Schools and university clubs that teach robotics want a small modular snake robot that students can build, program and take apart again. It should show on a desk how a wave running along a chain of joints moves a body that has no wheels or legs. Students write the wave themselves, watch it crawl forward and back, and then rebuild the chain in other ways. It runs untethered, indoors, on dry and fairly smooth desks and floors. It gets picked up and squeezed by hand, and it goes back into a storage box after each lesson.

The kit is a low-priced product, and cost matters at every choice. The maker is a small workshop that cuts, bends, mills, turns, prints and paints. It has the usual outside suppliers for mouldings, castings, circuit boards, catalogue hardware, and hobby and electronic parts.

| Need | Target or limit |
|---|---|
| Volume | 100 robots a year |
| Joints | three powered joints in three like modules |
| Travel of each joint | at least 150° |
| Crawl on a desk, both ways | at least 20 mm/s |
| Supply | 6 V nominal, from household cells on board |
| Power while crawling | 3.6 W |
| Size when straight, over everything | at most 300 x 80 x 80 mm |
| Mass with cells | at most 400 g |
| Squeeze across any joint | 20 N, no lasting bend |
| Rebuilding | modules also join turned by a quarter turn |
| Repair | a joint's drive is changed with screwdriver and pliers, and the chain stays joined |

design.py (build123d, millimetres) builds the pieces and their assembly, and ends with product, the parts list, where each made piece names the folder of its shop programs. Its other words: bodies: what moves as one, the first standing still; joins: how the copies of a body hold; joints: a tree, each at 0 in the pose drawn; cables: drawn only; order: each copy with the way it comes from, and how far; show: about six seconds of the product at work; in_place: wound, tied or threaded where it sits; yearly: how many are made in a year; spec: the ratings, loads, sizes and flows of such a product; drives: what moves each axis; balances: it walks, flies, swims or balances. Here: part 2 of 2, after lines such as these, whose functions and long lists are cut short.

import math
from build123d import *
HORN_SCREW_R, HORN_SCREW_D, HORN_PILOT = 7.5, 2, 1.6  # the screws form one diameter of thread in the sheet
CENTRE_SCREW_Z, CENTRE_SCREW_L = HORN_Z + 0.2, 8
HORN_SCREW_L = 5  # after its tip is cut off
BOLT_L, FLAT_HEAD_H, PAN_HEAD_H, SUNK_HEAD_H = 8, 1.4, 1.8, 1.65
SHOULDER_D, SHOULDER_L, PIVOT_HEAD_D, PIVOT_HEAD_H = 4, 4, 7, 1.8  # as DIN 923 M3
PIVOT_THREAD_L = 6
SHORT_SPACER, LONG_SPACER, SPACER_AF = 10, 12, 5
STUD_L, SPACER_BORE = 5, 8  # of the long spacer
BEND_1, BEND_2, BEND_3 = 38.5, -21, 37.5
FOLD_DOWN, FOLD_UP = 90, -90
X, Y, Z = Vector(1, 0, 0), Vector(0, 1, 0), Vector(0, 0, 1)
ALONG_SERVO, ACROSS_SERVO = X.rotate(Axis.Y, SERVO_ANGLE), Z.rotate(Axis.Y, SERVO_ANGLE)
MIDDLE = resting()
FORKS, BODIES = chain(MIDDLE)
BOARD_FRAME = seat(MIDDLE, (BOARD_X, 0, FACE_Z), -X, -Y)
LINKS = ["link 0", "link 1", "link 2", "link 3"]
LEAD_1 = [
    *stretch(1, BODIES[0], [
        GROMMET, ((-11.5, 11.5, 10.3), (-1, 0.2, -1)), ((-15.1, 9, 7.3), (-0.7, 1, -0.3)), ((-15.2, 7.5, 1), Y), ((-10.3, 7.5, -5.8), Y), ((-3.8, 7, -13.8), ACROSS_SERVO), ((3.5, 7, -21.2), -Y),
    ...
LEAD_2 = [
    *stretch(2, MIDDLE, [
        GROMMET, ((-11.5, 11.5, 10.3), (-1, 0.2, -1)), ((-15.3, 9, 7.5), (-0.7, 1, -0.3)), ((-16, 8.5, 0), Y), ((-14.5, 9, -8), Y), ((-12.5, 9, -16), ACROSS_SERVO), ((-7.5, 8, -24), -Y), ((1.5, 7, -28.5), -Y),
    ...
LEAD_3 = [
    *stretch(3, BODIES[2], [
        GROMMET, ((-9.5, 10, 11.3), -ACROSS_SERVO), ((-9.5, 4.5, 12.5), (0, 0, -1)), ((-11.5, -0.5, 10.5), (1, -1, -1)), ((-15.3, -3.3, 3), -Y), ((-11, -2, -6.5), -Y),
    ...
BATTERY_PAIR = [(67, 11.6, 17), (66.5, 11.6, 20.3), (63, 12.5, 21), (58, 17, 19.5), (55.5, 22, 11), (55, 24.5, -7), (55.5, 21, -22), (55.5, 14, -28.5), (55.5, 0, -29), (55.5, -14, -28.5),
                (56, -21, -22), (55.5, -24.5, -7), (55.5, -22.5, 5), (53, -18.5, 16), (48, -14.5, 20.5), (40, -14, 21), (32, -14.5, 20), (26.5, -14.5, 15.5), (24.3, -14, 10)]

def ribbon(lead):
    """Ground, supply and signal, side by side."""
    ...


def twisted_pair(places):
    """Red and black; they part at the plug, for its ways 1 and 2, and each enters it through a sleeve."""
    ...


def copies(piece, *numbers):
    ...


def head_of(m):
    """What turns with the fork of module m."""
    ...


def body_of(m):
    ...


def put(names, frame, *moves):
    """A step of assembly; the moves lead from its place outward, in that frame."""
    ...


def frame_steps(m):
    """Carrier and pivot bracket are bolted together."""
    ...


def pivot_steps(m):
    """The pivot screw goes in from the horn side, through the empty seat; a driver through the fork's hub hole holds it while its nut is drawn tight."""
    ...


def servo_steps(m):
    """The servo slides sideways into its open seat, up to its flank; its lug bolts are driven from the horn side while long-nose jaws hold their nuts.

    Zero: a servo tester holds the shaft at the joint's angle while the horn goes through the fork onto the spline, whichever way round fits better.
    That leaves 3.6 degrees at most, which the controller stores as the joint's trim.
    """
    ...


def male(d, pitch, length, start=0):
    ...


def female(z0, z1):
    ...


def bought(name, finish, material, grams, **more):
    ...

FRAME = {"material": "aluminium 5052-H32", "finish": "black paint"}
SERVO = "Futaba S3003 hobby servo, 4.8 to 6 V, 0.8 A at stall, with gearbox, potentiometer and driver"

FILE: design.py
HOLDER_UNIT = "battery holder for 4 AAA cells in series, with spring contacts and leads"
SWITCH = "slide switch SPDT 12 V 0.5 A, angled, 2.54 pitch"
BOARD_PARTS = ["Box header-1", "Angled header-1", "Power header-1", "Red lamp-1", "Green lamp-1", *copies("Servo header", 1, 2, 3)]
GAIT_SWINGS = (40, 40, 50)  # degrees: two usual steps and a long one
GAIT_LAG, GAIT_PERIOD, GAIT_STEPS = 120, 2, 12  # degrees, seconds, poses a period
DRAWN = {"J1": -BEND_1, "J2": -BEND_2, "J3": BEND_3}
WAY = {"J1": -1, "J2": -1, "J3": 1}  # J1 and J2 move their forks, J3 its body


def wave(swing, step):
    """A pose of the crawl: a sine wave that runs down the chain."""
    return {joint: round(WAY[joint] * swing * math.cos(math.radians(360 * step / GAIT_STEPS - k * GAIT_LAG)) - DRAWN[joint], 1) for k, joint in enumerate(DRAWN)}


def hinge(name, on, moves, frame):
    return {"name": name, "type": "hinge", "on": LINKS[on], "moves": LINKS[moves], "at": list(frame.position), "axis": [0, 1, 0],
            "range": sorted(WAY[name] * end - DRAWN[name] for end in (FOLD_DOWN, FOLD_UP))}


product = {
    "name": "Modular snake robot",
    "yearly": 100,
    "pieces": {
        "Fork": {"folder": "fork", **FRAME},
        "Pivot bracket": {"folder": "pivot_bracket", **FRAME},
        "Servo carrier": {"folder": "servo_carrier", **FRAME},
        "Battery bracket": {"folder": "battery_bracket", **FRAME},
        "Controller board": {"folder": "controller_board", "material": "FR4", "finish": "black plastic"},  # black solder mask
        "Servo case": bought(SERVO, "black plastic", "ABS", 33),
        "Servo output": bought(SERVO, "white plastic", "acetal (POM)", 1.5),
        "Servo case screw": bought(SERVO, "zinc steel", "steel", 0.6),
        "Horn": bought("round servo horn 21 mm, Futaba 25-tooth spline", "black plastic", "PA6-GF30", 1.1),
        "Horn screw": bought("flanged cross-recess tapping screw 2 x 8, tip cut off", "nickel", "steel", 0.3, threads=male(HORN_SCREW_D, -0.6, HORN_SCREW_L)),
        "Centre screw": bought("cross-recess pan-head tapping screw 2.6 x 8", "blackened steel", "steel", 0.6, threads=male(2.6, -0.9, CENTRE_SCREW_L)),
        "Flat screw": bought("slotted screw M3x8 with a low flat head", "zinc steel", "steel", 0.6, threads=male(3, 0.5, BOLT_L)),
        "Pan screw": bought("slotted pan-head screw M3x8, ISO 1580", "zinc steel", "steel", 0.7, threads=male(3, 0.5, BOLT_L)),
        "Pivot screw": bought("slotted shoulder screw, shoulder 4 x 4, thread M3 x 6", "zinc steel", "steel", 1.1, threads=male(3, 0.5, SHOULDER_L + PIVOT_THREAD_L, SHOULDER_L)),
        "Countersunk screw": bought("slotted countersunk screw M3x8, ISO 2009", "zinc steel", "steel", 0.45, threads=male(3, 0.5, BOLT_L, SUNK_HEAD_H)),
        "Nut": {"bought": "ISO4032 M3", "finish": "zinc steel"},
        "Thin nut": {"bought": "ISO4035 M3", "finish": "zinc steel"},
        "Washer": {"bought": "ISO7089 M3", "finish": "zinc steel"},
        "Short spacer": bought("hexagon spacer M3 x 10, female-female", "nickel", "brass", 1.3, threads=female(0, SHORT_SPACER)),
        "Long spacer": bought("hexagon spacer M3 x 12, male-female", "nickel", "brass", 2, threads=male(3, 0.5, STUD_L) + female(LONG_SPACER, LONG_SPACER - SPACER_BORE)),
        "Battery holder": bought(HOLDER_UNIT, "#23272e plastic", "PP", 9),
        "Holder eyelet": bought(HOLDER_UNIT, "brass", "brass", 0.07),
        "Holder spring": bought(HOLDER_UNIT, "nickel", "spring steel", 0.2, flexible=True),
        "End film": bought("polypropylene insulating film 0.25 mm, cut to the holder's end", "black plastic", "PP", 0.1),
        "Cell": {"bought": "CELL AAA", "finish": "#4a2f1c paint", "grams": 11.5},
        "Box header": bought("shrouded header 2 x 5, 2.54 pitch, angled", "black plastic", "PBT-GF30", 1.6),
        "Angled header": bought("KK header, 4 ways, 2.54 pitch, angled", "#efeadb plastic", "PA6", 0.5),
        "Programming header": bought("KK header, 5 ways, 2.54 pitch, angled", "#efeadb plastic", "PA6", 0.6),
        "Power header": bought("KK header, 3 ways, 2.54 pitch, 4 A", "#efeadb plastic", "PA6", 0.4),
        "Power plug": bought("KK crimp plug, 3 ways, 2.54 pitch, 4 A", "#efeadb plastic", "PA6", 0.5),
        "Servo header": bought("pin header 1 x 3, 2.54 pitch, 3 A", "black plastic", "PBT-GF30", 0.2),
        "Servo plug": bought("Futaba J plug, 3 ways, 3 A, crimped on the lead", "black plastic", "PA6", 0.4),
        "Switch body": bought(SWITCH, "#dcdedf plastic", "PBT-GF30", 0.5),
        "Switch slider": bought(SWITCH, "#d8262c plastic", "acetal (POM)", 0.1),
        "Red lamp": bought("red LED 3 mm, 20 mA", "#e0231c plastic", "epoxy", 0.1),
        "Green lamp": bought("green LED 3 mm, 20 mA", "#2f9e57 plastic", "epoxy", 0.1),
        "Cable tie": bought("cable tie 2.5 x 100, tail cut off", "black plastic", "PA6", 0.2, flexible=True),
    },
    "bodies": {
        "link 2": body_of(2) + head_of(3),
        "link 1": body_of(1) + head_of(2) + copies("Pan screw", 1, 2, 3, 4) + copies("Nut", 22, 23, 24) + ["Thin nut-1", "Cable tie-1"],
        "link 0": head_of(1),
        "link 3": body_of(3),
    },
    "joins": [
        *[[part, "Controller board-1", "solder"] for part in BOARD_PARTS + ["Programming header-1", "Switch body-1"]],
        # The four plugs hold by their spring contacts and pull off by hand
        *[[f"Servo plug-{m}", f"Servo header-{m}", "press"] for m in (1, 2, 3)],
        ["Power plug-1", "Power header-1", "press"],
        # The holder's screws are drawn only snug on its plastic, 0.1 N m, so thread adhesive locks their nuts
        *[[f"Nut-{19 + k}", f"Countersunk screw-{k}", "glue"] for k in (1, 2)],
        # Film and holder are both polypropylene, which takes no glue; a soldering iron welds them in spots
        *[[f"End film-{k}", "Battery holder-1", "weld"] for k in (1, 2)],
        ["Cable tie-1", "Fork-2", "tie"],
        ["Cable tie-2", "Fork-3", "tie"],
    ],
    "joints": [hinge("J2", 2, 1, BODIES[1]), hinge("J1", 1, 0, BODIES[0]), hinge("J3", 2, 3, BODIES[2])],
    # At 6 V the servo stalls at 0.40 N m; half of that is taken as its working load. The crawl asks 0.16 N m at J2, and 157 degrees a second.
    "drives": [{"joint": f"J{m}", "by": [f"Servo case-{m}", f"Servo output-{m}"], "rated": 0.2, "peak": 0.4, "speed": 315, "brake": False} for m in (1, 2, 3)],
    # Battery rail: four AAA cells, 6 V behind about 1 ohm; twisted pair to connector J1, then the resettable fuse F1, which holds 1.5 A.
    # It gives 0.6 A at 5.4 V in the crawl, 0.7 A at 5.3 V to one stalled servo (0.35 N m), and 1.7 A at 4.3 V when all three start; plugs and tracks bear 2.4 A.
    # Servo rail: the battery rail behind transistors Q1 and Q2, which block reversed cells; the slide switch SW1 works their gates and is the stop for all three drives; 470 uF; headers J2 to J8.
    # Logic rail: 3.3 V, 10 mA, from the servo rail through diode D1, reservoir C6 and regulator U2, or from a programmer on J10 with the servos off.
    # The PIC18F25K22 runs at 20 MHz down to 2.3 V; three servos that start on half-used cells (5 V, 1.4 ohm) leave it 2.7 V.
    # Servos 1, 2 and 3 each have their own bridge and potentiometer; leads 1, 2 and 3 bring ground, 6 V and a 3.3 V pulse from headers J4, J8 and J6.
    "cables": ribbon(LEAD_1) + ribbon(LEAD_2) + ribbon(LEAD_3) + twisted_pair(BATTERY_PAIR),
    # A servo comes out after its two lug bolts and the horn's three screws; the cells, after the four bolts of fork 3.
    "order": [
        *frame_steps(2),
        {"group": "stack", "steps": [
            {"put": ["Battery bracket-1"]},
            put(copies("Long spacer", 1, 2, 3, 4), MIDDLE, X * -20),
            put(copies("Flat screw", 17, 18, 19, 20), MIDDLE, X * 40),
            put(["Battery holder-1", *copies("Holder eyelet", *range(1, 8)), *copies("Holder spring", 1, 2, 3, 4)], MIDDLE, X * 30),
            put(copies("Countersunk screw", 1, 2), MIDDLE, X * 40),
            put(copies("Nut", 20, 21), MIDDLE, X * -25),
            put("End film-1", MIDDLE, Z * 20),
            put("End film-2", MIDDLE, Z * -20),
            {"group": "controller", "steps": [
                {"put": ["Controller board-1"]},
                put(BOARD_PARTS, BOARD_FRAME, Z * 20),
                put(["Switch body-1", "Switch slider-1"], BOARD_FRAME, Z * 20),
                put("Programming header-1", BOARD_FRAME, Z * -20)]},
            put("@controller", MIDDLE, X * -30),
            put(copies("Short spacer", 1, 2, 3, 4), MIDDLE, X * -20)]},
        put("@stack", MIDDLE, X * 30),
        put(copies("Pan screw", 5, 6, 7, 8), MIDDLE, X * -60),
        put(copies("Cell", 1, 2, 3, 4), MIDDLE, X * 30),
        put("Fork-3", MIDDLE, X * 20),
        put(copies("Flat screw", 13, 14), MIDDLE, Y * -20),
        put(copies("Flat screw", 15, 16), MIDDLE, Y * 20),
        put(copies("Nut", 16, 17), MIDDLE, Y * 10, X * 60),
        put(copies("Nut", 18, 19), MIDDLE, Y * -10, X * 60),
        {"group": "body 3", "steps": frame_steps(3)},
        put("@body 3", BODIES[2], X * 60),
        *pivot_steps(3),
        put("Fork-2", FORKS[1], X * -60),
        *pivot_steps(2),
        {"group": "body 1", "steps": frame_steps(1)},
        put("@body 1", BODIES[0], X * -30),
        put(copies("Pan screw", 1, 2, 3, 4), BODIES[0], X * -70),
        put(copies("Nut", 22, 23), FORKS[1], X * 6, Z * 40),
        put(["Thin nut-1", "Nut-24"], FORKS[1], X * 6, Z * -40),
        put("Fork-1", FORKS[0], X * -60),
        *pivot_steps(1),
        *servo_steps(3),
        *servo_steps(1),
        # Leads 1 and 3 are threaded plug first, and plugged in while module 2 is still empty.
        put(copies("Servo plug", 1, 3), MIDDLE, X * -30, Z * 50),
        *servo_steps(2),
        # Lead 2 is wound round its servo; its plug comes down beside the servo, in the tall part of the window. The battery's comes in from the horn side.
        put("Servo plug-2", MIDDLE, X * -7, ALONG_SERVO * -50),
        put("Power plug-1", MIDDLE, X * -10, Y * -30),
        {"put": copies("Cable tie", 1, 2), "in_place": "tied"},
    ],
    "balances": True,
    "show": [{"move": wave(swing, step), "seconds": GAIT_PERIOD / GAIT_STEPS, "steady": True} for swing in GAIT_SWINGS for step in range(1, GAIT_STEPS + 1)],
    "spec": {"grams": 340, "volts": 6, "watts": 3.6},
}
